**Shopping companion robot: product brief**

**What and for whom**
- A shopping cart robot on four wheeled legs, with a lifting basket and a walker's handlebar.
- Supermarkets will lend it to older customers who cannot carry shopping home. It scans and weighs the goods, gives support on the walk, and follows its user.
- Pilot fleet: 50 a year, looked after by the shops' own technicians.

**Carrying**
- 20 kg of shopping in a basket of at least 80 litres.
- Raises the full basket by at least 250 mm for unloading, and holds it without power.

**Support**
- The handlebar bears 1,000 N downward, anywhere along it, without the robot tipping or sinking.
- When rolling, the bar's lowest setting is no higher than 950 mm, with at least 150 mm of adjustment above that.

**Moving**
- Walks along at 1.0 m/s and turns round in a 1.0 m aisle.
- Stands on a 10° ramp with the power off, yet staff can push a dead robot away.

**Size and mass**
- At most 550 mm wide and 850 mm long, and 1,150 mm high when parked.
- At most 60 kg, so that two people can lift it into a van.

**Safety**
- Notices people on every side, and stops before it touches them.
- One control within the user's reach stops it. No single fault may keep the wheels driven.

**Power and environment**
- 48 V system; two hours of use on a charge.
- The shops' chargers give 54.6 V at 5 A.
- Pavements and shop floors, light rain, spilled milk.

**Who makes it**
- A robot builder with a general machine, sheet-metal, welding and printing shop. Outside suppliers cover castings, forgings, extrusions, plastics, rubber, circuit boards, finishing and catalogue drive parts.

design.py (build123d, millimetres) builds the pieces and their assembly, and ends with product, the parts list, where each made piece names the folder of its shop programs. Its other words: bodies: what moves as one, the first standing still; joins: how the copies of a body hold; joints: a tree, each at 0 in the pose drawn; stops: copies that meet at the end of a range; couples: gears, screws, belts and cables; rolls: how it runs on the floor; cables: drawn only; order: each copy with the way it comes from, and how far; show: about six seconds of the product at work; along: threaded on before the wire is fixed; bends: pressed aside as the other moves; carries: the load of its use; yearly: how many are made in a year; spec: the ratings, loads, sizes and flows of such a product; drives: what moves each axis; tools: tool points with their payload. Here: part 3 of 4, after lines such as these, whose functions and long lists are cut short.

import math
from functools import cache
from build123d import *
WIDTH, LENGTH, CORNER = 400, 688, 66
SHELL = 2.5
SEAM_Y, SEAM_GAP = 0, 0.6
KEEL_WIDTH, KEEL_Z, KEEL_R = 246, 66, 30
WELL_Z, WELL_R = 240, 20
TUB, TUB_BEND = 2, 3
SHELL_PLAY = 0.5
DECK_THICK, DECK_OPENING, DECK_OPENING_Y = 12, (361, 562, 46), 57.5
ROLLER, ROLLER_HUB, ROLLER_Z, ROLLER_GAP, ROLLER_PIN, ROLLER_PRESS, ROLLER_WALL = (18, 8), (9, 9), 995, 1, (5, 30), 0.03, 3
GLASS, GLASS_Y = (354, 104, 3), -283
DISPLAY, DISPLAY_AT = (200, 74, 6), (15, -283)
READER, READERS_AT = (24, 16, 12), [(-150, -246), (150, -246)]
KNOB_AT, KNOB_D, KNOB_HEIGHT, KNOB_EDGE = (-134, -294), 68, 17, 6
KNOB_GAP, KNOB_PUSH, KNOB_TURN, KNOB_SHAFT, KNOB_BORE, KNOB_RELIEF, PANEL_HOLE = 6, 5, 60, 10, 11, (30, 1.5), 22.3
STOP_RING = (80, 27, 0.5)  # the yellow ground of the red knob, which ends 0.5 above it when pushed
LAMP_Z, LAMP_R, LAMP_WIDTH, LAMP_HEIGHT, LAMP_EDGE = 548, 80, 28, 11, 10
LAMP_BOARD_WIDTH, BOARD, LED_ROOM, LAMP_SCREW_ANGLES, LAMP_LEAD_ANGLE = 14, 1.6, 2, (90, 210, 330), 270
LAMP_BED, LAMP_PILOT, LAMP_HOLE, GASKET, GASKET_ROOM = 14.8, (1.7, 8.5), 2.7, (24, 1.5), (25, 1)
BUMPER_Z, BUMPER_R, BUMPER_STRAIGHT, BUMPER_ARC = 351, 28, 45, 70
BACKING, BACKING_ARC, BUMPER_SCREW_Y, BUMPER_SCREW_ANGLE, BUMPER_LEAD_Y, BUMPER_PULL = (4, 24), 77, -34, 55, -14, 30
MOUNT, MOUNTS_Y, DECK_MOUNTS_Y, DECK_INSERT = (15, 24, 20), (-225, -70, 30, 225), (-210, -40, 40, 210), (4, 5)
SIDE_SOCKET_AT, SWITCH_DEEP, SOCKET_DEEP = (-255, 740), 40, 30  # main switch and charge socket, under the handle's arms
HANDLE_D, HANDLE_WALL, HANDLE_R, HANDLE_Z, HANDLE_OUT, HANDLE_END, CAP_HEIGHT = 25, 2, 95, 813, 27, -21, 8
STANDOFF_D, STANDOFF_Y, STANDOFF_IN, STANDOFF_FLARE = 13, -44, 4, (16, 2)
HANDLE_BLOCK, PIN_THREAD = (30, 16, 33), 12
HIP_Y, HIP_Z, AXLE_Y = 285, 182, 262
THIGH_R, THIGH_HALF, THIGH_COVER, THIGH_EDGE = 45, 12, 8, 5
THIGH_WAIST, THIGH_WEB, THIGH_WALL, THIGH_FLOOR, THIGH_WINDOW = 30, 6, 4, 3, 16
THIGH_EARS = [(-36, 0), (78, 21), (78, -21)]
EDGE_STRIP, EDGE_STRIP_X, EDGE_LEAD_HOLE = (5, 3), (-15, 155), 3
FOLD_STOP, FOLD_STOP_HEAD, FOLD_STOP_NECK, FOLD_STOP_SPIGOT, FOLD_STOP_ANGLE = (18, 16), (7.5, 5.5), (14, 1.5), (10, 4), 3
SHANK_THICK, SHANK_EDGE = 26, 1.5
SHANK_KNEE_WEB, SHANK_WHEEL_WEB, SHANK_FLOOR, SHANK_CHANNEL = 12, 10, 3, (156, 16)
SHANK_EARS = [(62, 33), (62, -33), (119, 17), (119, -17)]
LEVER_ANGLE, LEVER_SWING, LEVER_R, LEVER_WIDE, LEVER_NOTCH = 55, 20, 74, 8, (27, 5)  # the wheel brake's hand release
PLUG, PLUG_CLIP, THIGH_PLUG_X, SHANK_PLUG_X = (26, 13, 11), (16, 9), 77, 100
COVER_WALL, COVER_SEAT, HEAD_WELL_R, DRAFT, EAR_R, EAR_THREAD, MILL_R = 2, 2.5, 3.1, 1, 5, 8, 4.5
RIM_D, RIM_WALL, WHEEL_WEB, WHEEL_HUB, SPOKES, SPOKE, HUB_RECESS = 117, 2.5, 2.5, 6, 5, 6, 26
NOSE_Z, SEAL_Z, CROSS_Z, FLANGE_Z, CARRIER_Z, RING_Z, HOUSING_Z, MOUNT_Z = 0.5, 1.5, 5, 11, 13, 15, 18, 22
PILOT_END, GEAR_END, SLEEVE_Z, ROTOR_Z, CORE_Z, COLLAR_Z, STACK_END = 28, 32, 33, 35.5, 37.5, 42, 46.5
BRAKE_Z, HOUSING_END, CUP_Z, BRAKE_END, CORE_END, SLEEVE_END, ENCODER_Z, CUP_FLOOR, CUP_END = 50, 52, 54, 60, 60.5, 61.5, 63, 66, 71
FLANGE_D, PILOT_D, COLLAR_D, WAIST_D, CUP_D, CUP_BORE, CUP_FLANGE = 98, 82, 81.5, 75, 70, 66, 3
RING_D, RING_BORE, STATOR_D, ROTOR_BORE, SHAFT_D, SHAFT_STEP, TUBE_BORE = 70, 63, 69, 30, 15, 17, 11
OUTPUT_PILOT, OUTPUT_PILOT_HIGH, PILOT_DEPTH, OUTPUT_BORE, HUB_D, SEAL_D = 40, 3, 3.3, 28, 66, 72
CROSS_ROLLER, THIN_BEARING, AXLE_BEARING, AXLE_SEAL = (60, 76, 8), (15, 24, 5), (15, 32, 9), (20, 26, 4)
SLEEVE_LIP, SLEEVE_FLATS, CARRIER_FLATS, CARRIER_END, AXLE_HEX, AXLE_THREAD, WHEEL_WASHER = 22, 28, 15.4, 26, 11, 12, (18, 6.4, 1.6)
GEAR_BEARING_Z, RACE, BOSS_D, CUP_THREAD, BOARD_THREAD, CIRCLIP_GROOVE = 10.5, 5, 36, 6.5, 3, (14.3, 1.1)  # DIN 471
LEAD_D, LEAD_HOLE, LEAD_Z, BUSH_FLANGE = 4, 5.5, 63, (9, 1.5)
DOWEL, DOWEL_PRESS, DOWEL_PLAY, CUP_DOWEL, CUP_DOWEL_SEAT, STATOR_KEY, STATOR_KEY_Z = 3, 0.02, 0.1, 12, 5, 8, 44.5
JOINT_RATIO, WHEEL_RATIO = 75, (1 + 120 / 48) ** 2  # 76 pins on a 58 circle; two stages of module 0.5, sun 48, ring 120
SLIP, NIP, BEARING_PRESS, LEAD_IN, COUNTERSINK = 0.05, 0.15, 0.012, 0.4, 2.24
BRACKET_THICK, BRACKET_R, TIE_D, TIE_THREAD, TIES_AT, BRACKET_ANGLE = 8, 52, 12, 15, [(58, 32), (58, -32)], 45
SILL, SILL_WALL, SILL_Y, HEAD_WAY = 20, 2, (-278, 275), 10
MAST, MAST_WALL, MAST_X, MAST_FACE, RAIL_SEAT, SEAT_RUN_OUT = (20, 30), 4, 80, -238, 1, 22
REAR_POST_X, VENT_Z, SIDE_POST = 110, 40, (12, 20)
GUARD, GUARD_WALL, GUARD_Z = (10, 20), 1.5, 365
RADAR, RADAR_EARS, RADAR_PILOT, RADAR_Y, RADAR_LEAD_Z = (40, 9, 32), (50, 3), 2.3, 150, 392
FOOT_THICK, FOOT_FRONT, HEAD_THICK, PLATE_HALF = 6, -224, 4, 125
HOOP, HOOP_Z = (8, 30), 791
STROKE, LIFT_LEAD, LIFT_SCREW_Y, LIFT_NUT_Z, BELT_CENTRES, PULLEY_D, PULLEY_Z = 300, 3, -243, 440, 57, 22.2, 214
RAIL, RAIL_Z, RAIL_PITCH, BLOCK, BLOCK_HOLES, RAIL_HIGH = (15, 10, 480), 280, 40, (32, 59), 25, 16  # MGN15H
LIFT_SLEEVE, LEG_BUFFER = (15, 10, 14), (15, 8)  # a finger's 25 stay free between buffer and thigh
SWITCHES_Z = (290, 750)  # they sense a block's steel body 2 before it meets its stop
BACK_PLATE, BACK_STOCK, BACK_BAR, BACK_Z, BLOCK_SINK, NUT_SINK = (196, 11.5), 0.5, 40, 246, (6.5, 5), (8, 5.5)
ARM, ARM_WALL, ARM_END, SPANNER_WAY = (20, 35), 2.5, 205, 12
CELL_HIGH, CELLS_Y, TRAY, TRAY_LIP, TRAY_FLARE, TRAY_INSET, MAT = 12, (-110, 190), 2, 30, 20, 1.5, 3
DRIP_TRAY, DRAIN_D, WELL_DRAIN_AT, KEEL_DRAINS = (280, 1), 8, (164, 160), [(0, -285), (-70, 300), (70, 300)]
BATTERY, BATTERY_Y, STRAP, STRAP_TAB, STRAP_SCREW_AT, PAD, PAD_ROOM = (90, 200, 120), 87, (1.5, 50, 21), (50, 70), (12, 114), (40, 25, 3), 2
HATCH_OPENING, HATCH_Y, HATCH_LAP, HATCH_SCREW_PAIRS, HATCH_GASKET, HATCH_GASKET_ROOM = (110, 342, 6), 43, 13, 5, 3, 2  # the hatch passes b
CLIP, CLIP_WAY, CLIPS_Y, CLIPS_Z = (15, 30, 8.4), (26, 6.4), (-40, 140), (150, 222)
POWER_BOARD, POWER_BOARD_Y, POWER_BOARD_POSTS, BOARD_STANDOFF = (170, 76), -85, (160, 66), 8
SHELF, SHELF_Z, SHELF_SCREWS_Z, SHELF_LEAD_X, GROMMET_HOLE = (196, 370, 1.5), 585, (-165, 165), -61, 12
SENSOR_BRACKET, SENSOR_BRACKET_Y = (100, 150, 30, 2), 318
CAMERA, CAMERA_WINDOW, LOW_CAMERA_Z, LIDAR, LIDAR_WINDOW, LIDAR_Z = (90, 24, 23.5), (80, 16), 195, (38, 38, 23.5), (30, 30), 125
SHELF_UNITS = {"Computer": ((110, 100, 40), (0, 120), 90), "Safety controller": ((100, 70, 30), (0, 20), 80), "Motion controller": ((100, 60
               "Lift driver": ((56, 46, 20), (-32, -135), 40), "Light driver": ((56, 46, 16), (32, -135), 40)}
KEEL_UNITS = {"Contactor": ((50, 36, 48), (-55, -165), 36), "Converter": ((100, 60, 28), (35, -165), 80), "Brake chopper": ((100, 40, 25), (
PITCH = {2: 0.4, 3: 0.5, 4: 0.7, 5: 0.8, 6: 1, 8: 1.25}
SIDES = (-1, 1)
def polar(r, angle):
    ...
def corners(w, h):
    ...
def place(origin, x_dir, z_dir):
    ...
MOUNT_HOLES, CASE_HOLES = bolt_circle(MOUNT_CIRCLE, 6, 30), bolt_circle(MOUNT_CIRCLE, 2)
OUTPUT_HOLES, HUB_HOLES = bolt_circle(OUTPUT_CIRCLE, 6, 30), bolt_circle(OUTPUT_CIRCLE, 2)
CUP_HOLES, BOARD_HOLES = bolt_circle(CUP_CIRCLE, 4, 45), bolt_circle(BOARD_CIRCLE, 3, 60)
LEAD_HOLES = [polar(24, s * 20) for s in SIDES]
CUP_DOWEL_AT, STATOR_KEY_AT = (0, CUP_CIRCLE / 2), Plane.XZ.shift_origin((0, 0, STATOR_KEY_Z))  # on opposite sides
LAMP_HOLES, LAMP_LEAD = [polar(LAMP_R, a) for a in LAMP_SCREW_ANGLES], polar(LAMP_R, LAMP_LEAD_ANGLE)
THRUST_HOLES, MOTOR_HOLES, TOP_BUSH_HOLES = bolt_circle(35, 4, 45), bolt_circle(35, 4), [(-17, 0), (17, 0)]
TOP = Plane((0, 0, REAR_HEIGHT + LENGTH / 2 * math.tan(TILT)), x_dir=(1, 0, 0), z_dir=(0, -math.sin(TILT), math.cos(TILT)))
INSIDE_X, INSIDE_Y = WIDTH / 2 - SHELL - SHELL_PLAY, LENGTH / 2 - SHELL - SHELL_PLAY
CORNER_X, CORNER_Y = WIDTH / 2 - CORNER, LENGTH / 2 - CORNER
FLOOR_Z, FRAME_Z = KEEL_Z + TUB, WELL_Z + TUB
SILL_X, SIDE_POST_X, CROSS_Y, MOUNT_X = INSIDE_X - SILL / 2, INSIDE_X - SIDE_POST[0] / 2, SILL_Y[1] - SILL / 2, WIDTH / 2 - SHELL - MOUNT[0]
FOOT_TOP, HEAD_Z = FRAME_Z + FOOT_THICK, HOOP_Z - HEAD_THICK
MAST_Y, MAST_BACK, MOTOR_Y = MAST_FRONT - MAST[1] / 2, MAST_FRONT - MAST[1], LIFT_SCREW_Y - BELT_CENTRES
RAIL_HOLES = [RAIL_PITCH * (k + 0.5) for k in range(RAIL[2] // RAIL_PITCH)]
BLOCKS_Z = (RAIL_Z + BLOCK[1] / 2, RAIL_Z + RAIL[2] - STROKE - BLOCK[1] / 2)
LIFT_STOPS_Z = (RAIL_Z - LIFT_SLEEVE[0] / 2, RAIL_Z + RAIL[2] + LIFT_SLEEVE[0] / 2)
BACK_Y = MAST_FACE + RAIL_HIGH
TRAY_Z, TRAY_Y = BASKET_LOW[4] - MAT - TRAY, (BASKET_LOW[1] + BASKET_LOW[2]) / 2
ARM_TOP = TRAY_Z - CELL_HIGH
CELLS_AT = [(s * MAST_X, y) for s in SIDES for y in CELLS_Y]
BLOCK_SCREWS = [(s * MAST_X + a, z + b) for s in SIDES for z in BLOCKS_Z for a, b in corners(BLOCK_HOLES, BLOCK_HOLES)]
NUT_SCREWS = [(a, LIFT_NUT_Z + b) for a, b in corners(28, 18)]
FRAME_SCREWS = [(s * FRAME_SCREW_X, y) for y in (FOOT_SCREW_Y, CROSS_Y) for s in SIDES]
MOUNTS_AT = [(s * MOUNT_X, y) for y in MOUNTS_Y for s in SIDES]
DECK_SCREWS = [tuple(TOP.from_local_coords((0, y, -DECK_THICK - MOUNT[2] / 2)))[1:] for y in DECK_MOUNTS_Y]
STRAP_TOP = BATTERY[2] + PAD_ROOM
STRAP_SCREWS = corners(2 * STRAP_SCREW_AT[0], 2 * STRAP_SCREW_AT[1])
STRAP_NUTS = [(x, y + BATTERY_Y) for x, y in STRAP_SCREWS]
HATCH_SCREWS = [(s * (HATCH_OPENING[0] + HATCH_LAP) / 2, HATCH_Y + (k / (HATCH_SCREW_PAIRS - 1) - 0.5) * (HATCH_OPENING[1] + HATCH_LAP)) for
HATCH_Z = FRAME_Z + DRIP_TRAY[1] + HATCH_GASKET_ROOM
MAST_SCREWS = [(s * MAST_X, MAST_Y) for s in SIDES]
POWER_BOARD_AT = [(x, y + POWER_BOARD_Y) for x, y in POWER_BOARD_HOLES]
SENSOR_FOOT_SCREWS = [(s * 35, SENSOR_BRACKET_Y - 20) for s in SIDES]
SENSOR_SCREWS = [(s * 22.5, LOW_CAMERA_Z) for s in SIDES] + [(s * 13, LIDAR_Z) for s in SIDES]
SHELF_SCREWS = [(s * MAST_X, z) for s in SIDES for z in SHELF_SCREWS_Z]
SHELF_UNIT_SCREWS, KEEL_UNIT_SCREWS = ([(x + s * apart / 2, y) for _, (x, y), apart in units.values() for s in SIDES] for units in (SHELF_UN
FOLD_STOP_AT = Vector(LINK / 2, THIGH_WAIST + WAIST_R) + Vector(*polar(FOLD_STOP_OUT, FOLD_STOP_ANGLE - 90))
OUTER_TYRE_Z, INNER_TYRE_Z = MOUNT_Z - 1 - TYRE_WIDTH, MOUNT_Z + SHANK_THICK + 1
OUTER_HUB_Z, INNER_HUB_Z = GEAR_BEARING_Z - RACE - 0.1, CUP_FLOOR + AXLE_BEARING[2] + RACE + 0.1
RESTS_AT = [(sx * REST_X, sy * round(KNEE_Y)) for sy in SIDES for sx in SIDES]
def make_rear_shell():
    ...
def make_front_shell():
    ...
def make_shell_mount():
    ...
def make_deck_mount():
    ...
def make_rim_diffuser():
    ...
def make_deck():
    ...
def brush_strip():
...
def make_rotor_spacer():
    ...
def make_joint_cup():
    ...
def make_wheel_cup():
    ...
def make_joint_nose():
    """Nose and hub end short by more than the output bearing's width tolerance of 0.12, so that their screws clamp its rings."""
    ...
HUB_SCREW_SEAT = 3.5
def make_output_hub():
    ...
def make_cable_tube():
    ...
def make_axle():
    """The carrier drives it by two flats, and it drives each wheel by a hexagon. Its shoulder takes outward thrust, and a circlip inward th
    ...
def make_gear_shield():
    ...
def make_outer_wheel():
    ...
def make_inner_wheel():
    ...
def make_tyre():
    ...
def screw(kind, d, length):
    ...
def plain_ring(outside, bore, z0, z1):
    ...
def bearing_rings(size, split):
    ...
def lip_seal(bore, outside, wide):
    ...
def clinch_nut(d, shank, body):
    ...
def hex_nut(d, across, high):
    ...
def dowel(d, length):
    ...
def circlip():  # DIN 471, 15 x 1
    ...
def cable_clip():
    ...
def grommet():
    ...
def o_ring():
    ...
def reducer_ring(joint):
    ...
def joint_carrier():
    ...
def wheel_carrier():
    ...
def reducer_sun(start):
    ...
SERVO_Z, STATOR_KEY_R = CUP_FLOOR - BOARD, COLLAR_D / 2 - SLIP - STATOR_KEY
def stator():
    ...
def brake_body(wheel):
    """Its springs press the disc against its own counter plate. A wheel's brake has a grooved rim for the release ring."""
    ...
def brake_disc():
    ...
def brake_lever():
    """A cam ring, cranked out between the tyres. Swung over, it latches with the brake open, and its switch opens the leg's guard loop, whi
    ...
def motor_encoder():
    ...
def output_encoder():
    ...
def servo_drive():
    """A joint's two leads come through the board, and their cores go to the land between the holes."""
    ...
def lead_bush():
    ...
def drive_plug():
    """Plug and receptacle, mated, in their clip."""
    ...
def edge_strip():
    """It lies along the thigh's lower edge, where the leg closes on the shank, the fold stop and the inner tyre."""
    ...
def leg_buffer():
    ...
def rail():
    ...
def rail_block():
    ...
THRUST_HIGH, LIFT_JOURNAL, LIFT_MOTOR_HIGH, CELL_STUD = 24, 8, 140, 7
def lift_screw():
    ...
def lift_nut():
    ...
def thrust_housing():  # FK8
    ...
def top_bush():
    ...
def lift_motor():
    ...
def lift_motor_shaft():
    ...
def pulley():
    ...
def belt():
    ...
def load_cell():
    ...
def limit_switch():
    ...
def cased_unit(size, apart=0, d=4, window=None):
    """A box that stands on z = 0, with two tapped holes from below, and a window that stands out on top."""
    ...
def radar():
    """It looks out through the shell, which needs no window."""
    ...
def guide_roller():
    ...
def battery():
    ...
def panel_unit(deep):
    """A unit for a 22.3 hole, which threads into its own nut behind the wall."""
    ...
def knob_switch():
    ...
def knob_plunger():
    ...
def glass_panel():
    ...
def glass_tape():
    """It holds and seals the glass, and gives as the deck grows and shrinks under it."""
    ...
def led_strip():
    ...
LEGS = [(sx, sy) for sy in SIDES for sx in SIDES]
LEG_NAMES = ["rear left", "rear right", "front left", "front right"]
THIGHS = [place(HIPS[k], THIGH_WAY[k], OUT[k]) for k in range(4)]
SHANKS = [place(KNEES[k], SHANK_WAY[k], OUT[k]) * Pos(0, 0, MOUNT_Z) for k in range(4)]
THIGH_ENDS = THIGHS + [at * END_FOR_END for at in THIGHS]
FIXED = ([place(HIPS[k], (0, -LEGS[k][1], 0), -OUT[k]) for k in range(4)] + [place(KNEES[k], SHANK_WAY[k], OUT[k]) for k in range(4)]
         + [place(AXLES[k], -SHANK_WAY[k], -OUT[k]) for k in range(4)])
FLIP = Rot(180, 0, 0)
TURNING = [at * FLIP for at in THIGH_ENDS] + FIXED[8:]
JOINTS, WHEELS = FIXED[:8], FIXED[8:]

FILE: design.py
BRACKETS = [place((sx * (KEEL_WIDTH / 2 - TUB - BRACKET_THICK), sy * HIP_Y, HIP_Z), (0, *polar(1, -90 - sy * BRACKET_ANGLE)), (sx, 0, 0)) for sx, sy in LEGS]
ON_TOP = TOP.location
LAMPS = [place((0, sy * LENGTH / 2, LAMP_Z), (-sy, 0, 0), (0, sy, 0)) for sy in SIDES]
BUMPERS = [place((sx * CORNER_X, sy * CORNER_Y, BUMPER_Z), (sx, 0, 0), (0, 0, sx * sy)) for sx, sy in LEGS]
LOW_MOUNTS = [Pos(x, y, FRAME_Z + SILL + MOUNT[2]) * FLIP for x, y in MOUNTS_AT]
DECK_MOUNTS = [place((s * (WIDTH / 2 - SHELL - MOUNT[0]), y, z), TOP.y_dir, (s, 0, 0)) for y, z in DECK_SCREWS for s in SIDES]
THIGH_UNDERSIDES = [math.copysign(1, -Plane(at).y_dir.Z) for at in THIGHS]
EDGE_STRIPS = [at * Pos(0, 0, EDGE_STRIP[0] / 2) * Rot(180 * (side < 0), 0, 0) for at, side in zip(THIGHS, THIGH_UNDERSIDES)]
FOLD_STOPS = [at * Pos(FOLD_STOP_AT.X, side * FOLD_STOP_AT.Y, MOUNT_Z) * Rot(0, 0, side * (90 + FOLD_STOP_ANGLE)) for at, side in zip(THIGHS, THIGH_UNDERSIDES)]
STATOR_KEYS = [at * STATOR_KEY_AT.offset(STATOR_KEY_R).location for at in FIXED]
LEVER_SIDES = [math.copysign(1, Plane(at).y_dir.Z) for at in WHEELS]
LEVERS = [at * Rot(0, 0, side * LEVER_ANGLE) for at, side in zip(WHEELS, LEVER_SIDES)]
PLUGS = [at * Pos(THIGH_PLUG_X, 0, THIGH_FLOOR - THIGH_HALF) for at in THIGHS] + [at * Pos(SHANK_PLUG_X, 0, SHANK_FLOOR) for at in SHANKS]
LEAD_BUSHES = [at * Pos(x, y, CUP_END) for at in JOINTS for x, y in LEAD_HOLES] + [at * Pos(CUP_D / 2, 0, LEAD_Z) * Rot(0, 90, 0) for at in WHEELS]
ON_BATTERY = Pos(0, BATTERY_Y, FLOOR_Z)
BUMPER_RAILS = [Pos(0, 0, GUARD_Z) * Rot(0, 0, turn) for turn in (0, 180)]
RADARS = [rail * at for rail in BUMPER_RAILS for at in RADARS_ON_RAIL]
POST_BUSHES = [place((sx * SIDE_POST_X, SEAM_Y + sy * SIDE_POST[1] / 2, RADAR_LEAD_Z), (1, 0, 0), (0, sy, 0)) for sx, sy in LEGS]
ROLLERS = [at * Pos(ROLLER_OUT, 0, 0) * Rot(90, 0, 0) for at in CORNER_DIAGONALS]
CLIPS = [place((s * (KEEL_WIDTH / 2 - TUB), y, z), (0, 1, 0), (-s, 0, 0)) for s in SIDES for y in CLIPS_Y for z in CLIPS_Z]
HANDLE_PIN = place((0, -LENGTH / 2, HANDLE_Z), (1, 0, 0), (0, -1, 0))
STANDOFFS = [place((s * WIDTH / 2, STANDOFF_Y, HANDLE_Z), (0, 1, 0), (s, 0, 0)) for s in SIDES]
FORWARD, BACKWARD = place((0, 0, 0), (-1, 0, 0), (0, 1, 0)), place((0, 0, 0), (1, 0, 0), (0, -1, 0))  # their y is up
ON_MAST = [Pos(s * MAST_X, MAST_FACE, 0) * FORWARD for s in SIDES]
LIFT_STOPS = [at * Pos(0, z) for at in ON_MAST for z in LIFT_STOPS_Z]
ON_CARRIER = Pos(0, BACK_Y, 0) * FORWARD
ON_SHELF = Pos(0, MAST_BACK, SHELF_Z) * BACKWARD
ON_SENSORS = Pos(0, SENSOR_BRACKET_Y, 0) * FORWARD
SWITCHES = [place((MAST_X + MAST[0] / 2, MAST_Y, z), (0, 1, 0), (1, 0, 0)) for z in SWITCHES_Z]

SIDE_SOCKETS = [place((s * WIDTH / 2, *SIDE_SOCKET_AT), (0, 1, 0), (s, 0, 0)) for s in SIDES]
PULLEYS = [Pos(0, y, PULLEY_Z) for y in (LIFT_SCREW_Y, MOTOR_Y)]
KNOB = ON_TOP * Pos(*KNOB_AT)


def at_holes(frames, points, z, up=False):
    """A place at each hole of each frame; up turns a screw to point along +z."""
    return [at * Pos(x, y, z) * (FLIP if up else Location()) for at in frames for x, y in points]


def bumper_screw_places():
    """From inside the shell; on the corner the head's rim bears, a little short of the wall."""
    inside = CORNER - SHELL
    return [at * spot for at in BUMPERS for spot in (Pos(inside, BUMPER_SCREW_Y, 0) * Rot(0, -90, 0), Rot(0, 0, BUMPER_SCREW_ANGLE) * Pos(inside - 0.1, 0, 0) * Rot(0, -90, 0))]


WORLD = [Location()]
POST_FACES = at_holes(WORLD, MAST_SCREWS, FRAME_Z, True) + at_holes(WORLD, MAST_SCREWS, HOOP_Z)
THIN_SEATS = at_holes(TURNING, [(0, 0)], CORE_Z) + at_holes(TURNING, [(0, 0)], CORE_END - THIN_BEARING[2]) + at_holes(JOINTS, [(0, 0)], CUP_FLOOR)
AXLE_SEATS = at_holes(WHEELS, [(0, 0)], GEAR_BEARING_Z) + at_holes(WHEELS, [(0, 0)], CUP_FLOOR)
HUB_FACES = at_holes(WHEELS, [(0, 0)], OUTER_HUB_Z - WHEEL_HUB, True) + at_holes(WHEELS, [(0, 0)], INNER_HUB_Z + WHEEL_HUB)
SEAL_SEATS = at_holes(WHEELS, [(0, 0)], GEAR_BEARING_Z - AXLE_SEAL[2]) + at_holes(WHEELS, [(0, 0)], CUP_FLOOR + AXLE_BEARING[2] + AXLE_SEAL[2], True)


def copies(shape, places):
    return [at * shape for at in places]


if __name__ == "__main__":
    thin_inner, thin_outer = bearing_rings(THIN_BEARING, 17.9)
    axle_inner, axle_outer = bearing_rings(AXLE_BEARING, 20.4)
    cross_inner, cross_outer = bearing_rings(CROSS_ROLLER, 67.8)
    roller_hub, roller = guide_roller()
    shelf_unit = {name: ON_SHELF * Pos(*at, SHELF[2]) * cased_unit(size, apart) for name, (size, at, apart) in SHELF_UNITS.items()}
    keel_unit = {name: Pos(*at, FLOOR_Z) * cased_unit(size, apart) for name, (size, at, apart) in KEEL_UNITS.items()}
    assembly = Compound(children=[
        Location() * make_keel_tub(),  # Keel tub-1
        Location() * make_rear_shell(),  # Rear shell-1
        Location() * make_front_shell(),  # Front shell-1
        *copies(make_shell_mount(), LOW_MOUNTS),  # Shell mount
        *copies(plain_ring(5, 4, -8, 0), at_holes(LOW_MOUNTS, [(0, 0)], MOUNT[2])),  # Mount insert
        *copies(screw("ISO7380", 4, 30), at_holes(WORLD, MOUNTS_AT, WELL_Z, True)),  # Shell screw
        ON_TOP * make_deck(),  # Deck-1
        *copies(make_deck_mount(), DECK_MOUNTS),  # Deck mount
        *copies(plain_ring(DECK_INSERT[0], 3, -DECK_INSERT[1], 0), at_holes(DECK_MOUNTS, [(0, 0)], MOUNT[0])),  # Deck insert
        *copies(screw("ISO7380", 3, 8), at_holes(DECK_MOUNTS, [(0, 0)], MOUNT[0] + SHELL)),  # Deck screw
        ON_TOP * brush_strip(),  # Brush strip-1
        CORNER_DIAGONALS[0] * make_left_roller_holder(),  # Left roller holder-1
        CORNER_DIAGONALS[1] * make_right_roller_holder(),  # Right roller holder-1
        *copies(roller, ROLLERS),  # Guide roller
        *copies(roller_hub, ROLLERS),  # Roller hub
        *copies(dowel(*ROLLER_PIN), at_holes(ROLLERS, [(0, 0)], -ROLLER_PIN[1] / 2)),  # Roller pin
        ON_TOP * led_strip(),  # LED strip-1
        ON_TOP * make_rim_diffuser(),  # Rim diffuser-1
        ON_TOP * glass_panel(),  # Glass panel-1
        ON_TOP * Pos(0, 0, -GLASS[2]) * glass_tape(),  # Glass tape-1
        ON_TOP * Pos(*DISPLAY_AT, -GLASS[2] - DISPLAY[2]) * cased_unit(DISPLAY),  # Display-1
        *copies(cased_unit(READER), at_holes([ON_TOP], READERS_AT, -GLASS[2] - READER[2])),  # Barcode reader
        KNOB * knob_switch(),  # Knob switch-1
        KNOB * knob_plunger(),  # Knob plunger-1
        *copies(plain_ring(29, 22, -5, 0), [KNOB * Pos(0, 0, -DECK_THICK)] + at_holes(SIDE_SOCKETS, [(0, 0)], -SHELL)),  # Panel nut
        KNOB * Pos(0, 0, KNOB_GAP) * make_knob(),  # Knob-1
        KNOB * plain_ring(*STOP_RING[:2], 0, STOP_RING[2]),  # Stop ring-1
        Location() * make_basket(),  # Basket-1
        *copies(make_lamp_lens(), LAMPS),  # Lamp lens
        *copies(make_lamp_board(), at_holes(LAMPS, [(0, 0)], LAMP_BOARD_Z)),  # Lamp board
        *copies(make_lamp_gasket(), at_holes(LAMPS, [(0, 0)], LAMP_BOARD_Z - GASKET[1])),  # Lamp gasket
        *copies(screw("TAPPING", 2.2, 9.5), at_holes(LAMPS, LAMP_HOLES, -SHELL, True)),  # Lamp screw
        *copies(make_bumper(), BUMPERS),  # Bumper
        *copies(make_bumper_backing(), BUMPERS),  # Bumper backing
        *copies(contact_strip(), BUMPERS),  # Contact strip
        *copies(screw("ISO7380", 3, 6), bumper_screw_places()),  # Bumper screw
        Pos(0, 0, HANDLE_Z) * make_handle(),  # Handle-1
        *copies(make_handle_cap(), [Pos(s * HANDLE_X, HANDLE_END, HANDLE_Z) * FORWARD for s in SIDES]),  # Handle cap
        *copies(make_handle_standoff(), STANDOFFS),  # Handle standoff
        *copies(plain_ring(STANDOFF_FLARE[0], 8.4, -SHELL - SHELL_PLAY, 0), STANDOFFS),  # Handle spacer
        *copies(plain_ring(16, 8.4, 0, 1.6), at_holes(STANDOFFS, [(0, 0)], -HOOP_INSIDE, True)),  # Handle washer
        *copies(screw("ISO4762", 8, 25), at_holes(STANDOFFS, [(0, 0)], -HOOP_INSIDE - 1.6, True)),  # Handle screw
        HANDLE_PIN * make_handle_pin(),  # Handle pin-1
        HANDLE_PIN * Pos(0, 0, -PIN_INSIDE) * FLIP * plain_ring(*WHEEL_WASHER[:2], 0, WHEEL_WASHER[2]),  # Pin washer-1
        HANDLE_PIN * Pos(0, 0, -PIN_INSIDE - WHEEL_WASHER[2]) * FLIP * screw("ISO4762", 6, 12),  # Pin screw-1
        *copies(make_hip_bracket(), BRACKETS),  # Hip bracket
        *copies(make_hip_tie(), at_holes(BRACKETS[1::2], TIES_AT, -TIE_LENGTH)),  # Hip tie
        *copies(screw("ISO10642", 6, 20), at_holes(BRACKETS, TIES_AT, BRACKET_THICK)),  # Tie screw
        *copies(clinch_nut(5, 6.4, 8.7), at_holes(WORLD, FRAME_SCREWS, WELL_Z, True)),  # Tub nut
        Pos(0, 0, FRAME_Z) * make_drip_tray(),  # Drip tray-1
        *copies(plain_ring(4.2, 3, 0, HATCH_Z - FRAME_Z), at_holes(WORLD, HATCH_SCREWS, FRAME_Z)),  # Hatch standoff
        *copies(leg_buffer(), at_holes(WORLD, RESTS_AT, WELL_Z, True)),  # Leg buffer
        *copies(cable_clip(), CLIPS),  # Cable clip
        *copies(make_sill(), [Pos(s * SILL_X, SILL_Y[0], FRAME_Z + SILL / 2) * place((0, 0, 0), (s, 0, 0), (0, 1, 0)) for s in SIDES]),  # Sill
        place((-CROSS_LENGTH / 2, CROSS_Y, FRAME_Z + SILL / 2), (0, 1, 0), (1, 0, 0)) * make_cross_tube(),  # Cross tube-1
        Pos(0, 0, FRAME_Z) * make_foot_plate(),  # Foot plate-1
        *copies(make_mast_post(), [Pos(s * MAST_X, MAST_Y, FOOT_TOP) for s in SIDES]),  # Mast post
        *copies(make_post_plug(), at_holes(WORLD, MAST_SCREWS, FOOT_TOP) + at_holes(WORLD, MAST_SCREWS, HEAD_Z, True)),  # Post plug
        *copies(plain_ring(*WHEEL_WASHER[:2], 0, WHEEL_WASHER[2]), POST_FACES),  # Post washer
        *copies(screw("ISO7380", 6, 20), at_holes(POST_FACES, [(0, 0)], WHEEL_WASHER[2])),  # Post screw
        *copies(make_rear_post(), [Pos(s * REAR_POST_X, GUARD[0] + SILL / 2 - INSIDE_Y, FOOT_TOP) for s in SIDES]),  # Rear post
        *copies(make_side_post(), [Pos(s * SIDE_POST_X, SEAM_Y, FRAME_Z + SILL) for s in SIDES]),  # Side post
        Pos(0, 0, HEAD_Z) * make_head_plate(),  # Head plate-1
        Pos(0, 0, HOOP_Z + HOOP[1] / 2) * make_hoop(),  # Hoop-1
        Pos(0, HOOP[0] + HANDLE_BLOCK[1] / 2 - INSIDE_Y, HOOP_Z) * make_handle_block(),  # Handle block-1
        *copies(make_bumper_rail(), BUMPER_RAILS),  # Bumper rail
        *copies(radar(), RADARS),  # Radar
        *copies(screw("TAPPING", 2.9, 9.5), at_holes(RADARS, RADAR_HOLES, RADAR_EARS[1])),  # Radar screw
        *copies(screw("ISO4762", 5, 12), at_holes(WORLD, FRAME_SCREWS[:2], FOOT_TOP)),  # Foot screw
        *copies(screw("ISO4762", 5, 8), at_holes(WORLD, FRAME_SCREWS[2:], FRAME_Z + SILL_WALL)),  # Cross screw
        *copies(rail(), at_holes(ON_MAST, [(0, RAIL_Z)], 0)),  # Rail
        *copies(rail_block(), at_holes(ON_MAST, [(0, z) for z in BLOCKS_Z], 0)),  # Rail block
        *copies(screw("ISO4762", 3, 10), at_holes(ON_MAST, [(0, RAIL_Z + z) for z in RAIL_HOLES], RAIL[1] - 4.5)),  # Rail screw
        *copies(make_lift_stop(), LIFT_STOPS),  # Lift stop
        *copies(plain_ring(*LIFT_SLEEVE[:2], 0, LIFT_SLEEVE[2]), LIFT_STOPS),  # Lift buffer
        *copies(screw("ISO4762", 5, 10), at_holes(LIFT_STOPS, [(0, 0)], RAIL_SEAT - MAST_WALL, True)),  # Lift stop screw
        *copies(limit_switch(), SWITCHES),  # Limit switch
        *copies(screw("ISO4762", 3, 12), at_holes(SWITCHES, [(0, s * 7) for s in SIDES], 8)),  # Switch screw
        Pos(0, LIFT_SCREW_Y, FOOT_TOP) * thrust_housing(),  # Thrust housing-1
        Pos(0, LIFT_SCREW_Y, FOOT_TOP) * plain_ring(14, LIFT_JOURNAL, -FOOT_THICK - 4, THRUST_HIGH),  # Thrust sleeve-1
        *copies(screw("ISO4762", 3, 10), at_holes([Pos(0, LIFT_SCREW_Y, FOOT_TOP)], THRUST_HOLES, 5)),  # Thrust screw
        Pos(0, LIFT_SCREW_Y, 0) * lift_screw(),  # Lift screw-1
        Pos(0, LIFT_SCREW_Y, LIFT_NUT_Z) * lift_nut(),  # Lift nut-1
        Pos(0, LIFT_SCREW_Y, HOOP_Z) * top_bush(),  # Top bush-1
        *copies(screw("ISO4762", 4, 8), at_holes([Pos(0, LIFT_SCREW_Y, HOOP_Z)], TOP_BUSH_HOLES, 4)),  # Bush screw
        Pos(0, MOTOR_Y, FOOT_TOP) * lift_motor(),  # Lift motor-1
        Pos(0, MOTOR_Y, FOOT_TOP) * lift_motor_shaft(),  # Lift motor shaft-1
        *copies(plain_ring(7, 3.2, 0, 0.5), at_holes([Pos(0, MOTOR_Y, FRAME_Z)], MOTOR_HOLES, 0, True)),  # Motor washer
        *copies(screw("ISO4762", 3, 12), at_holes([Pos(0, MOTOR_Y, FRAME_Z)], MOTOR_HOLES, -0.5, True)),  # Motor screw
        *copies(pulley(), PULLEYS),  # Pulley
        *copies(screw("ISO4026", 4, 5), [at * Pos(LIFT_JOURNAL / 2 + 4.5, 0, 4) * Rot(0, 90, 0) for at in PULLEYS]),  # Pulley screw
        Pos(0, LIFT_SCREW_Y - BELT_CENTRES / 2, PULLEY_Z + 9.5) * belt(),  # Belt-1
        ON_CARRIER * make_carrier_plate(),  # Carrier plate-1
        *copies(make_carrier_arm(), [place((s * MAST_X, BACK_Y + BACK_PLATE[1], ARM_TOP - ARM[1] / 2), (1, 0, 0), (0, 1, 0)) for s in SIDES]),  # Carrier arm
        *copies(screw("ISO4762", 3, 10), at_holes([ON_CARRIER], BLOCK_SCREWS, BACK_PLATE[1] - BLOCK_SINK[1])),  # Block screw
        *copies(screw("ISO4762", 4, 12), at_holes([ON_CARRIER], NUT_SCREWS, BACK_PLATE[1] - NUT_SINK[1])),  # Nut screw
        *copies(load_cell(), at_holes(WORLD, CELLS_AT, ARM_TOP)),  # Load cell
        *copies(hex_nut(4, 7, 3.2), at_holes(WORLD, CELLS_AT, ARM_TOP - ARM_WALL, True)),  # Cell nut
        Pos(0, TRAY_Y, TRAY_Z) * make_weigh_tray(),  # Weigh tray-1
        *copies(screw("ISO7380", 4, 8), at_holes(WORLD, CELLS_AT, TRAY_Z + TRAY)),  # Tray screw
        Pos(0, TRAY_Y, TRAY_Z + TRAY) * make_tray_mat(),  # Tray mat-1
        Pos(0, 0, HATCH_Z) * make_battery_hatch(),  # Battery hatch-1
        Pos(0, 0, HATCH_Z - (HATCH_GASKET + HATCH_GASKET_ROOM) / 2) * make_hatch_gasket(),  # Hatch gasket-1
        *copies(screw("ISO4762", 3, 5), at_holes(WORLD, HATCH_SCREWS, HATCH_Z + DRIP_TRAY[1])),  # Hatch screw
        ON_BATTERY * battery(),  # Battery-1
        ON_BATTERY * make_battery_strap(),  # Battery strap-1
        *copies(screw("ISO4762", 4, 6), at_holes([ON_BATTERY], STRAP_SCREWS, STRAP[0])),  # Strap screw
        *copies(Box(*PAD), [ON_BATTERY * Pos(0, s * (BATTERY[1] / 2 - PAD[1]), STRAP_TOP - PAD[2] / 2) for s in SIDES]),  # Battery pad
        *copies(clinch_nut(4, 5.4, 7.9), at_holes(WORLD, STRAP_NUTS, KEEL_Z, True) + at_holes(WORLD, SENSOR_FOOT_SCREWS, FLOOR_Z + SENSOR_BRACKET[3])),  # Foot nut
        *copies(screw("ISO7380", 4, 8), at_holes(WORLD, SENSOR_FOOT_SCREWS + KEEL_UNIT_SCREWS, KEEL_Z, True)),  # Keel screw
        keel_unit["Contactor"],  # Contactor-1
        keel_unit["Converter"],  # Converter-1
        keel_unit["Brake chopper"],  # Brake chopper-1
        SIDE_SOCKETS[0] * panel_unit(SOCKET_DEEP),  # Charge socket-1
        SIDE_SOCKETS[1] * panel_unit(SWITCH_DEEP),  # Main switch-1
        *copies(plain_ring(4.2, 3, 0, BOARD_STANDOFF), at_holes(WORLD, POWER_BOARD_AT, KEEL_Z)),  # Board standoff
        Pos(0, POWER_BOARD_Y, KEEL_Z + BOARD_STANDOFF) * make_power_board(),  # Power board-1
        *copies(screw("ISO4762", 3, 6), at_holes(WORLD, POWER_BOARD_AT, KEEL_Z + BOARD_STANDOFF + BOARD)),  # Power board screw
        Pos(0, SENSOR_BRACKET_Y, FLOOR_Z) * Rot(0, 0, 90) * make_sensor_bracket(),  # Sensor bracket-1
        *copies(cased_unit(CAMERA, 45, 3, CAMERA_WINDOW), [ON_SENSORS * Pos(0, z, 0) for z in (LOW_CAMERA_Z, LAMP_Z)]),  # Depth camera
        ON_SENSORS * Pos(0, LIDAR_Z, 0) * cased_unit(LIDAR, 26, 3, LIDAR_WINDOW),  # Lidar-1
        *copies(screw("ISO4762", 3, 8), at_holes([ON_SENSORS], SENSOR_SCREWS, -SENSOR_BRACKET[3], True)),  # Sensor screw
        ON_SHELF * make_electronics_shelf(),  # Electronics shelf-1
        ON_SHELF * Pos(SHELF_LEAD_X, 0) * grommet(),  # Grommet-1
        *copies(screw("ISO7380", 3, 6), at_holes([ON_SHELF], SHELF_SCREWS, SHELF[2])),  # Shelf screw
        *copies(screw("ISO7380", 4, 8), at_holes([ON_SHELF], SHELF_UNIT_SCREWS, 0, True)),  # Unit screw
        shelf_unit["Computer"],  # Computer-1
        shelf_unit["Safety controller"],  # Safety controller-1
        shelf_unit["Motion controller"],  # Motion controller-1
        shelf_unit["Lift driver"],  # Lift driver-1
        shelf_unit["Light driver"],  # Light driver-1
        *copies(make_thigh(), THIGHS),  # Thigh
        *copies(make_thigh_cover(), at_holes(THIGH_ENDS, [(0, 0)], THIGH_HALF)),  # Thigh cover
        *copies(make_shank(), SHANKS),  # Shank
        *copies(make_fold_stop(), FOLD_STOPS),  # Fold stop
        *copies(screw("ISO7380", 6, 20), at_holes(FOLD_STOPS, [(0, 0)], SHANK_KNEE_WEB)),  # Fold stop screw
        *copies(edge_strip(), EDGE_STRIPS),  # Sensing edge
        *copies(drive_plug(), PLUGS),  # Drive plug
        *copies(make_knee_cover(), at_holes(SHANKS, [(0, 0)], SHANK_THICK)),  # Knee cover
        *copies(screw("ISO4762", 3, 8), at_holes(THIGH_ENDS, THIGH_EARS, THIGH_HALF + COVER_SEAT)),  # Thigh cover screw
        *copies(screw("ISO4762", 3, 8), at_holes(SHANKS, SHANK_EARS, SHANK_THICK + COVER_SEAT)),  # Knee cover screw
        *copies(make_drive_housing(), FIXED),  # Drive housing
        *copies(dowel(DOWEL, STATOR_KEY), STATOR_KEYS),  # Stator key
        *copies(dowel(DOWEL, CUP_DOWEL), at_holes(FIXED, [CUP_DOWEL_AT], HOUSING_END - CUP_DOWEL_SEAT)),  # Cup dowel
        *copies(stator(), FIXED),  # Stator
        *copies(plain_ring(41, ROTOR_BORE, ROTOR_Z, ROTOR_Z + 12), TURNING),  # Rotor
        *copies(make_rotor_sleeve(), TURNING),  # Rotor sleeve
        *copies(make_rotor_spacer(), TURNING),  # Rotor spacer
        *copies(thin_inner, THIN_SEATS),  # Thin bearing inner
        *copies(thin_outer, THIN_SEATS),  # Thin bearing outer
        *copies(brake_body(False), JOINTS),  # Brake
        *copies(brake_disc(), TURNING[:8]),  # Brake disc
        *copies(brake_body(True), WHEELS),  # Wheel brake
        *copies(brake_disc(), WHEELS),  # Wheel brake disc
        *copies(brake_lever(), LEVERS),  # Brake lever
        *copies(motor_encoder(), TURNING),  # Motor encoder ring
        *copies(output_encoder(), TURNING),  # Output encoder ring
        *copies(servo_drive(), FIXED),  # Servo drive
        *copies(screw("ISO4762", 2, 4), at_holes(FIXED, BOARD_HOLES, SERVO_Z, True)),  # Servo screw
        *copies(o_ring(), at_holes(FIXED, [(0, 0)], CUP_Z + 1)),  # Cup seal
        *copies(screw("ISO4762", 3, 10), at_holes(FIXED, CUP_HOLES, CUP_Z + CUP_FLANGE)),  # Cup screw
        *copies(lead_bush(), LEAD_BUSHES + POST_BUSHES),  # Lead bush
        *copies(screw("ISO4762", 3, 10), at_holes(FIXED, CASE_HOLES, FLANGE_Z, True)),  # Case screw
        *copies(screw("ISO4762", 4, 20), at_holes(FIXED, MOUNT_HOLES, FLANGE_Z, True)),  # Mount screw
        *copies(make_joint_cup(), JOINTS),  # Joint cup
        *copies(make_joint_nose(), JOINTS),  # Joint nose
        *copies(lip_seal(HUB_D, SEAL_D, 3), at_holes(JOINTS, [(0, 0)], SEAL_Z)),  # Output seal
        *copies(cross_outer, at_holes(JOINTS, [(0, 0)], CROSS_Z)),  # Output bearing outer
        *copies(cross_inner, at_holes(JOINTS, [(0, 0)], CROSS_Z)),  # Output bearing inner
        *copies(reducer_ring(True), JOINTS),  # Joint ring gear
        *copies(joint_carrier(), TURNING[:8]),  # Joint carrier
        *copies(reducer_sun(MOUNT_Z + 0.5), TURNING[:8]),  # Joint sun
        *copies(make_output_hub(), TURNING[:8]),  # Output hub
        *copies(make_cable_tube(), TURNING[:8]),  # Cable tube
        *copies(screw("ISO4762", 3, 16), at_holes(TURNING[:8], HUB_HOLES, HUB_SCREW_SEAT, True)),  # Hub screw
        *copies(screw("ISO4762", 5, 25), at_holes(THIGH_ENDS, OUTPUT_HOLES, THIGH_WEB)),  # Output screw
        *copies(make_wheel_cup(), WHEELS),  # Wheel cup
        *copies(make_gear_shield(), WHEELS),  # Gear shield

        *copies(reducer_ring(False), WHEELS),  # Wheel ring gear
        *copies(wheel_carrier(), WHEELS),  # Wheel carrier
        *copies(reducer_sun(CARRIER_END + 0.5), WHEELS),  # Wheel sun
        *copies(make_axle(), WHEELS),  # Axle
        *copies(circlip(), at_holes(WHEELS, [(0, 0)], CUP_FLOOR)),  # Axle circlip
        *copies(axle_inner, AXLE_SEATS),  # Axle bearing inner
        *copies(axle_outer, AXLE_SEATS),  # Axle bearing outer
        *copies(lip_seal(*AXLE_SEAL), SEAL_SEATS),  # Axle seal
        *copies(plain_ring(AXLE_SEAL[0], SHAFT_D + SLIP, 0, RACE), at_holes(WHEELS, [(0, 0)], GEAR_BEARING_Z - RACE) + at_holes(WHEELS, [(0, 0)], CUP_FLOOR + AXLE_BEARING[2])),  # Seal race
        *copies(make_outer_wheel(), WHEELS),  # Outer wheel
        *copies(make_inner_wheel(), WHEELS),  # Inner wheel
        *copies(make_tyre(), at_holes(WHEELS, [(0, 0)], OUTER_TYRE_Z) + at_holes(WHEELS, [(0, 0)], INNER_TYRE_Z)),  # Tyre
        *copies(plain_ring(*WHEEL_WASHER[:2], 0, WHEEL_WASHER[2]), HUB_FACES),  # Wheel washer
        *copies(screw("ISO7380", 6, 12), at_holes(HUB_FACES, [(0, 0)], WHEEL_WASHER[2])),  # Wheel screw
    ])


# The product
def made(material, finish, **more):
    return {"material": material, "finish": finish, **more}


def bought(name, grams, finish, material="steel", **more):
    return {"bought": name, "grams": grams, "finish": finish, "material": material, **more}


def thread(d, start, end, male=False, pitch=None):
    return {"male": male, "d": d, "pitch": pitch or PITCH[d], "from": list(start), "to": list(end)}


def threads(points, d, z0, z1):
    return [thread(d, (x, y, z0), (x, y, z1)) for x, y in points]


def box_unit(name, grams, apart, d=4, finish="black paint"):
    return bought(name, grams, finish, "aluminium", threads=threads([(s * apart / 2, 0) for s in SIDES], d, 0, 8))


ALUMINIUM, SHEET, STAINLESS = "aluminium 6061-T6", "aluminium 5052-H32", "stainless steel 304"
RED, PALE, GREY = "#c8403e plastic", "#cfcfd2 plastic", "#909090 paint"
MADE = {
    "Keel tub": made(SHEET, GREY), "Rear shell": made("ABS", RED), "Front shell": made("ABS", RED), "Shell mount": made("ABS", "black plastic"), "Deck": made("ABS", "black plastic"),
    **dict.fromkeys(("Deck mount", "Left roller holder", "Right roller holder"), made("ABS", "black plastic")), "Lamp gasket": made("foam", "white plastic"),
    "Hatch gasket": made("foam", "black plastic"), "Fold stop": made("aluminium 7075-T6", "aluminium"),
    "Rim diffuser": made("PC", "#ffe2e2 plastic"), "Knob": made("PC", "#d0141c plastic"), "Basket": made("HDPE", "#848180 plastic"), "Lamp lens": made("PC", "#fffbe9 plastic"),
    "Lamp board": made("FR4", "white plastic"), "Bumper": made("foam", "#9a9a9a plastic"), "Bumper backing": made(SHEET, "aluminium"), "Handle": made(STAINLESS, "chrome"),
    "Handle cap": made(STAINLESS, "chrome"), "Handle standoff": made(STAINLESS, "chrome"), "Handle pin": made(STAINLESS, "chrome"),
    "Battery hatch": made(SHEET, "aluminium"), "Drip tray": made(SHEET, "aluminium"), "Bumper rail": made("aluminium 6063-T6", "aluminium"), "Weigh tray": made(SHEET, "aluminium"), "Tray mat": made("foam", "black plastic"),
    "Battery strap": made(SHEET, "aluminium"), "Sensor bracket": made(SHEET, "aluminium"), "Electronics shelf": made(SHEET, "aluminium"), "Power board": made("FR4", "green plastic"),
    "Thigh cover": made("ASA", PALE), "Knee cover": made("ASA", PALE), "Axle": made("alloy steel 42CrMo4", "steel"), "Tyre": made("rubber NR", "black rubber"),
    "Rotor sleeve": made("aluminium 7075-T6", "aluminium"), "Cable tube": made("aluminium 7075-T6", "aluminium"), "Output hub": made("aluminium 7075-T6", "aluminium"),
    "Outer wheel": made(ALUMINIUM, "black paint"), "Inner wheel": made(ALUMINIUM, "black paint"),
    **{name: made(ALUMINIUM, "aluminium") for name in ("Hip bracket", "Hip tie", "Sill", "Cross tube", "Foot plate", "Mast post", "Rear post", "Side post", "Head plate", "Hoop", "Carrier plate", "Carrier arm",
                                                       "Thigh", "Shank", "Drive housing", "Rotor spacer", "Joint cup", "Joint nose", "Wheel cup", "Gear shield", "Handle block", "Lift stop", "Post plug")},
}
# Every screw in a leg, a drive or the lift goes in with medium thread locker.
STANDARD = {
    "Mount insert": "INSERT M4x8", "Shell screw": "ISO7380 M4x30", "Deck screw": "ISO7380 M3x8", "Lamp screw": "TAPPING 2.2x9.5", "Bumper screw": "ISO7380 M3x6", "Handle screw": "ISO4762 M8x25",
    "Tie screw": "ISO10642 M6x20", "Tub nut": "CLINCH M5", "Foot screw": "ISO4762 M5x12", "Cross screw": "ISO4762 M5x8", "Rail screw": "ISO4762 M3x10", "Switch screw": "ISO4762 M3x12",
    "Thrust screw": "ISO4762 M3x10", "Bush screw": "ISO4762 M4x8", "Motor screw": "ISO4762 M3x12", "Pulley screw": "ISO4026 M4x5", "Block screw": "ISO4762 M3x10", "Nut screw": "ISO4762 M4x12",
    "Tray screw": "ISO7380 M4x8", "Foot nut": "CLINCH M4", "Keel screw": "ISO7380 M4x8", "Board standoff": "STANDOFF M3x8", "Power board screw": "ISO4762 M3x6", "Sensor screw": "ISO4762 M3x8",
    "Shelf screw": "ISO7380 M3x6", "Thigh cover screw": "ISO4762 M3x8", "Knee cover screw": "ISO4762 M3x8", "Thin bearing inner": "BEARING 6802", "Thin bearing outer": "BEARING 6802",
    "Servo screw": "ISO4762 M2x4", "Cup seal": "ORING 66x1.5", "Cup screw": "ISO4762 M3x10", "Case screw": "ISO4762 M3x10", "Mount screw": "ISO4762 M4x20", "Hub screw": "ISO4762 M3x16",
    "Output screw": "ISO4762 M5x25", "Axle bearing inner": "BEARING 6002", "Axle bearing outer": "BEARING 6002", "Wheel screw": "ISO7380 M6x12", "Deck insert": "INSERT M3x5",
    "Hatch standoff": "STANDOFF M3x3", "Lift stop screw": "ISO4762 M5x10", "Motor washer": "ISO7089 M3", "Cell nut": "ISO4032 M4", "Unit screw": "ISO7380 M4x8", "Hatch screw": "ISO4762 M3x5",
    "Handle washer": "ISO7089 M8", "Pin screw": "ISO4762 M6x12", "Strap screw": "ISO4762 M4x6", "Post screw": "ISO7380 M6x20", "Fold stop screw": "ISO7380 M6x20", "Radar screw": "TAPPING 2.9x9.5",
    "Stator key": "ISO2338 3x8", "Cup dowel": "ISO2338 3x12", "Roller pin": "ISO2338 5x30",
}
MOTOR = "frameless brushless motor 69 x 16 with keyway and terminal pins, 48 V 140 W, 2000 rpm, 0.66 N m rated, 2.1 N m peak"
BRAKE = "spring-applied holding brake 66 x 10 with counter plate and terminal pins, 24 V 5 W, 2 N m"
WHEEL_BRAKE = "spring-applied holding brake 66 x 10 with counter plate, latching hand release and its NC switch, four terminal pins, 24 V 2 W, 0.3 N m"
JOINT_GEAR = f"hollow cycloidal reducer kit {JOINT_RATIO}:1, 70 mm, 50 N m rated, 100 N m peak, 250 N m in a stop"
WHEEL_GEAR = f"hollow two-stage planetary reducer kit {WHEEL_RATIO}:1, 70 mm, 20 N m peak"
OUTPUT_BEARING, GUIDE = "crossed roller bearing 60 x 76 x 8", "linear guide MGN15H, rail 480 with two blocks"
LEAD_SCREW, THRUST, GEARMOTOR = "lead screw Tr12 x 3 with a bronze nut that floats 1 mm in its housing, ends machined", "flanged thrust bearing unit FK8 with lock nut", "brushless DC gear motor 42 mm, 48 V 50 W, 5:1, 600 rpm, with encoder and power-off brake"
GUIDE_ROLLER = "polyurethane-tyred roller 18 x 8 with sealed ball bearing, bore 5, 150 N"
STOP_CONTROL = "22 mm emergency stop control: latches when pushed, lets go when turned, 2 NC contacts, 24 V, knurled shaft"
UNITS = {
    "Stator": bought(MOTOR, 170, "copper"), "Rotor": bought(MOTOR, 55, "blackened steel"), "Brake": bought(BRAKE, 110, "blackened steel"), "Brake disc": bought(BRAKE, 15, "steel"),
    "Wheel brake": bought(WHEEL_BRAKE, 100, "blackened steel"), "Wheel brake disc": bought(WHEEL_BRAKE, 15, "steel"), "Brake lever": bought(WHEEL_BRAKE, 14, "steel"),
    "Joint ring gear": bought(JOINT_GEAR, 150, "steel"), "Joint sun": bought(JOINT_GEAR, 30, "steel"),
    "Joint carrier": bought(JOINT_GEAR, 160, "steel", threads=threads(OUTPUT_HOLES, 5, CARRIER_Z, CARRIER_Z + 9) + threads(HUB_HOLES, 3, CARRIER_Z, CARRIER_Z + 9)),
    "Wheel ring gear": bought(WHEEL_GEAR, 140, "steel"), "Wheel carrier": bought(WHEEL_GEAR, 120, "steel"), "Wheel sun": bought(WHEEL_GEAR, 15, "steel"),
    "Output bearing inner": bought(OUTPUT_BEARING, 45, "steel"), "Output bearing outer": bought(OUTPUT_BEARING, 49, "steel"),
    "Output seal": bought("rotary shaft lip seal 66 x 72 x 3, NBR", 3, "black rubber", "rubber NBR"), "Axle seal": bought("rotary shaft lip seal 20 x 26 x 4, NBR", 2, "black rubber", "rubber NBR"),
    "Seal race": bought("hardened and ground collar 15 x 20 x 5", 5, "steel"),
    "Motor encoder ring": bought("magnetic encoder ring 38 x 30, incremental", 4, "black plastic"), "Output encoder ring": bought("magnetic encoder ring 27 x 15 on hub, absolute", 4, "black plastic"),
    "Servo drive": bought("ring servo drive 65 mm, 48 V 10 A, CAN in and out with terminator, torque-off input, brake output, guard loop through the brake's switch to an 8k2 end, "
                          "two encoder read heads, floating funnel sockets, soldered leads", 22, "green plastic", "FR4"),
    "Drive plug": bought("in-line Micro-Fit 3.0 plug and receptacle, 2 x 4 poles, 8.5 A, in a self-adhesive clip", 5, "black plastic", "PA6"),
    "Lead bush": bought("strain relief bush for a 4 lead and a 5.5 hole", 0.2, "black rubber", "TPU"), "Axle circlip": bought("circlip DIN 471 15 x 1", 0.7, "blackened steel", "spring steel", flexible=True),
    "Sensing edge": bought("self-adhesive miniature safety contact strip 5 x 3, 24 V, trips at 10 N", 4, "black rubber", "rubber EPDM"),
    "Leg buffer": bought("self-adhesive rubber buffer 15 x 8", 1.6, "black rubber", "rubber NR"),
    "Lift buffer": bought("polyurethane bush 15 x 10 x 14, 90 Shore A", 1.7, "black rubber", "TPU"),
    "Rail": bought(GUIDE, 510, "steel"), "Rail block": bought(GUIDE, 90, "steel", threads=threads(corners(BLOCK_HOLES, BLOCK_HOLES), 3, RAIL_HIGH, RAIL_HIGH - 4)),
    "Lift screw": bought(LEAD_SCREW, 380, "steel"),
    "Lift nut": bought(LEAD_SCREW, 110, "brass", "bronze", threads=[thread(4, (a, BACK_Y - LIFT_SCREW_Y, z - LIFT_NUT_Z), (a, BACK_Y - LIFT_SCREW_Y - 10, z - LIFT_NUT_Z)) for a, z in NUT_SCREWS]),
    "Thrust housing": bought(THRUST, 115, "blackened steel"), "Thrust sleeve": bought(THRUST, 25, "steel"), "Top bush": bought("flanged plain bearing 8 mm, two holes", 5, "black plastic", "acetal"),
    "Lift motor": bought(GEARMOTOR, 640, "black paint", threads=threads(MOTOR_HOLES, 3, 0, 8)), "Lift motor shaft": bought(GEARMOTOR, 25, "steel"),
    "Pulley": bought("timing pulley HTD 3M, 24 teeth, bore 8", 16, "aluminium", "aluminium", threads=[thread(4, (9, 0, 4), (LIFT_JOURNAL / 2, 0, 4))]),
    "Belt": bought("timing belt HTD 186-3M-9", 5, "black rubber", "rubber CR"),
    "Limit switch": bought("inductive proximity sensor 24 V, NC, range 4 mm", 12, "yellow plastic", "PBT"),
    "Load cell": bought("load cell 20 x 12, 500 N, M4 stud and hole", 20, "steel", threads=[thread(4, (0, 0, 0), (0, 0, -CELL_STUD), True), thread(4, (0, 0, CELL_HIGH), (0, 0, CELL_HIGH - 8))]),
    "Battery": bought("lithium-ion battery pack 48 V 12 Ah with protection board, thermistor, 30 A main, 5 A auxiliary and 7.5 A charging fuses for 58 V, plugged leads", 3100, "blue plastic", "ABS"),
    "Contactor": box_unit("DC contactor 48 V 50 A with precharge, 24 V coil", 130, KEEL_UNITS["Contactor"][2]),
    "Converter": box_unit("DC converter 48 V to 24 V, 12 V and 5 V, 150 W", 220, KEEL_UNITS["Converter"][2], finish="aluminium"),
    "Brake chopper": box_unit("shunt regulator with its resistor, clamps at 56 V, 80 W continuous, 400 W peak", 150, KEEL_UNITS["Brake chopper"][2], finish="aluminium"),
    "Computer": box_unit("navigation computer 12 V 15 W", 330, SHELF_UNITS["Computer"][2]),
    "Safety controller": box_unit("two-channel safety controller 24 V 3 W, inputs for stop, eight 8k2 loops and the radars' safe CAN, outputs 4 A for contactor, brakes and torque-off", 140, SHELF_UNITS["Safety controller"][2], finish="yellow plastic"),
    "Motion controller": box_unit("motion controller 24 V 3 W with five terminated CAN ports, inertial unit, switch and load cell inputs", 90, SHELF_UNITS["Motion controller"][2]),
    "Lift driver": box_unit("motor driver 48 V 4 A, CAN", 45, SHELF_UNITS["Lift driver"][2]), "Light driver": box_unit("LED driver 12 V 3 A, six channels, CAN with terminator", 35, SHELF_UNITS["Light driver"][2]),
    "Depth camera": box_unit("stereo depth camera 5 V 2 W with flush window", 70, 45, 3), "Lidar": box_unit("solid-state lidar 5 V 2 W with flush window", 35, 26, 3),
    "Radar": bought("60 GHz safety radar, 150 x 100 degrees, 0.05 to 4 m, 24 V 1 W, CAN in and out with terminator", 22, "black plastic", "PBT"),
    "Guide roller": bought(GUIDE_ROLLER, 4, "black plastic", "steel"), "Roller hub": bought(GUIDE_ROLLER, 2, "steel"),
    "Brush strip": bought("self-adhesive pile strip 5 wide, 1.8 m, trimmed to the basket", 14, "black plastic", "felt"),
    "Display": bought("bar display 7.9 inch, 5 V 2 W, with touch sensor", 130, "black plastic", "glass"), "Barcode reader": bought("barcode scan engine 5 V 1 W", 6, "black plastic", "PC"),
    "Glass panel": bought("toughened glass 3 mm, printed black with clear windows, cut to outline", 265, "black plastic", "glass"), "LED strip": bought("side-bending colour LED strip 5 mm, 12 V 15 W, 2 m", 30, "white plastic", "PET"),
    "Glass tape": bought("double-sided acrylic foam tape 1 mm, cut to outline", 13, "black plastic", "foam"),
    "Contact strip": bought("bumper contact strip 12 x 4, 24 V", 8, "yellow plastic", "rubber EPDM"),
    "Knob switch": bought(STOP_CONTROL, 45, "black plastic", "PA6", threads=[thread(22, (0, 0, 0), (0, 0, -20), True, 1)]), "Knob plunger": bought(STOP_CONTROL, 10, "steel"),
    "Stop ring": bought("self-adhesive yellow ring 80 x 27 x 0.5", 3, "yellow plastic", "PET"),
    "Main switch": bought("22 mm main switch 60 V 5 A", 55, "black plastic", "PA6", threads=[thread(22, (0, 0, 0), (0, 0, -12), True, 1)]),
    "Charge socket": bought("22 mm magnetic charging socket 60 V 10 A, live only with its plug on", 30, "black plastic", "PA6", threads=[thread(22, (0, 0, 0), (0, 0, -12), True, 1)]),
    "Panel nut": bought("panel nut M22 x 1", 3, "black plastic", "PA6", threads=[thread(22, (0, 0, 0), (0, 0, -5), False, 1)]),
    "Grommet": bought("cable grommet for a 12 hole, bore 6", 0.7, "black rubber", "rubber EPDM"),
    "Handle spacer": bought("spacer washer 8.4 x 16 x 3", 3.4, "steel", STAINLESS), **dict.fromkeys(("Wheel washer", "Pin washer", "Post washer"), bought("large washer 6.4 x 18 x 1.6", 2.8, "blackened steel")),
    "Battery pad": bought("self-adhesive foam tape 25 x 3, 40 long", 0.5, "black plastic", "foam"), "Cable clip": bought("self-adhesive flat cable clip, 26 x 6", 1.5, "black plastic", "PA6"),
}


def one(name, k=0):
    return f"{name}-{k + 1}"


def many(name, count, k=0):
    """The k-th set of count copies."""
    return [one(name, k * count + j) for j in range(count)]


def each(k, *names):
    return [one(name, k) for name in names]


def put(names, way=None, travel=30, **more):
    return {"put": [names] if isinstance(names, str) else names, **({"from": list(Vector(way).normalized()), "travel": travel} if way is not None else {}), **more}


def group(name, *steps):
    return {"group": name, "steps": list(steps)}


def axis_of(at):
    return Plane(at).z_dir


UP, DOWN, AHEAD, BEHIND = Vector(0, 0, 1), Vector(0, 0, -1), Vector(0, 1, 0), Vector(0, -1, 0)
DRIVE_NAMES = [f"{leg} {joint}" for joint in ("hip", "knee", "wheel") for leg in LEG_NAMES]
bodies = {"frame": ["Keel tub-1"], **{f"{leg} {link}": [] for leg in LEG_NAMES for link in ("thigh", "shank", "wheel")}}
joins, joints, stops, couples, drives, order, cables, closing = [], [], [], [], [], [], [], {}
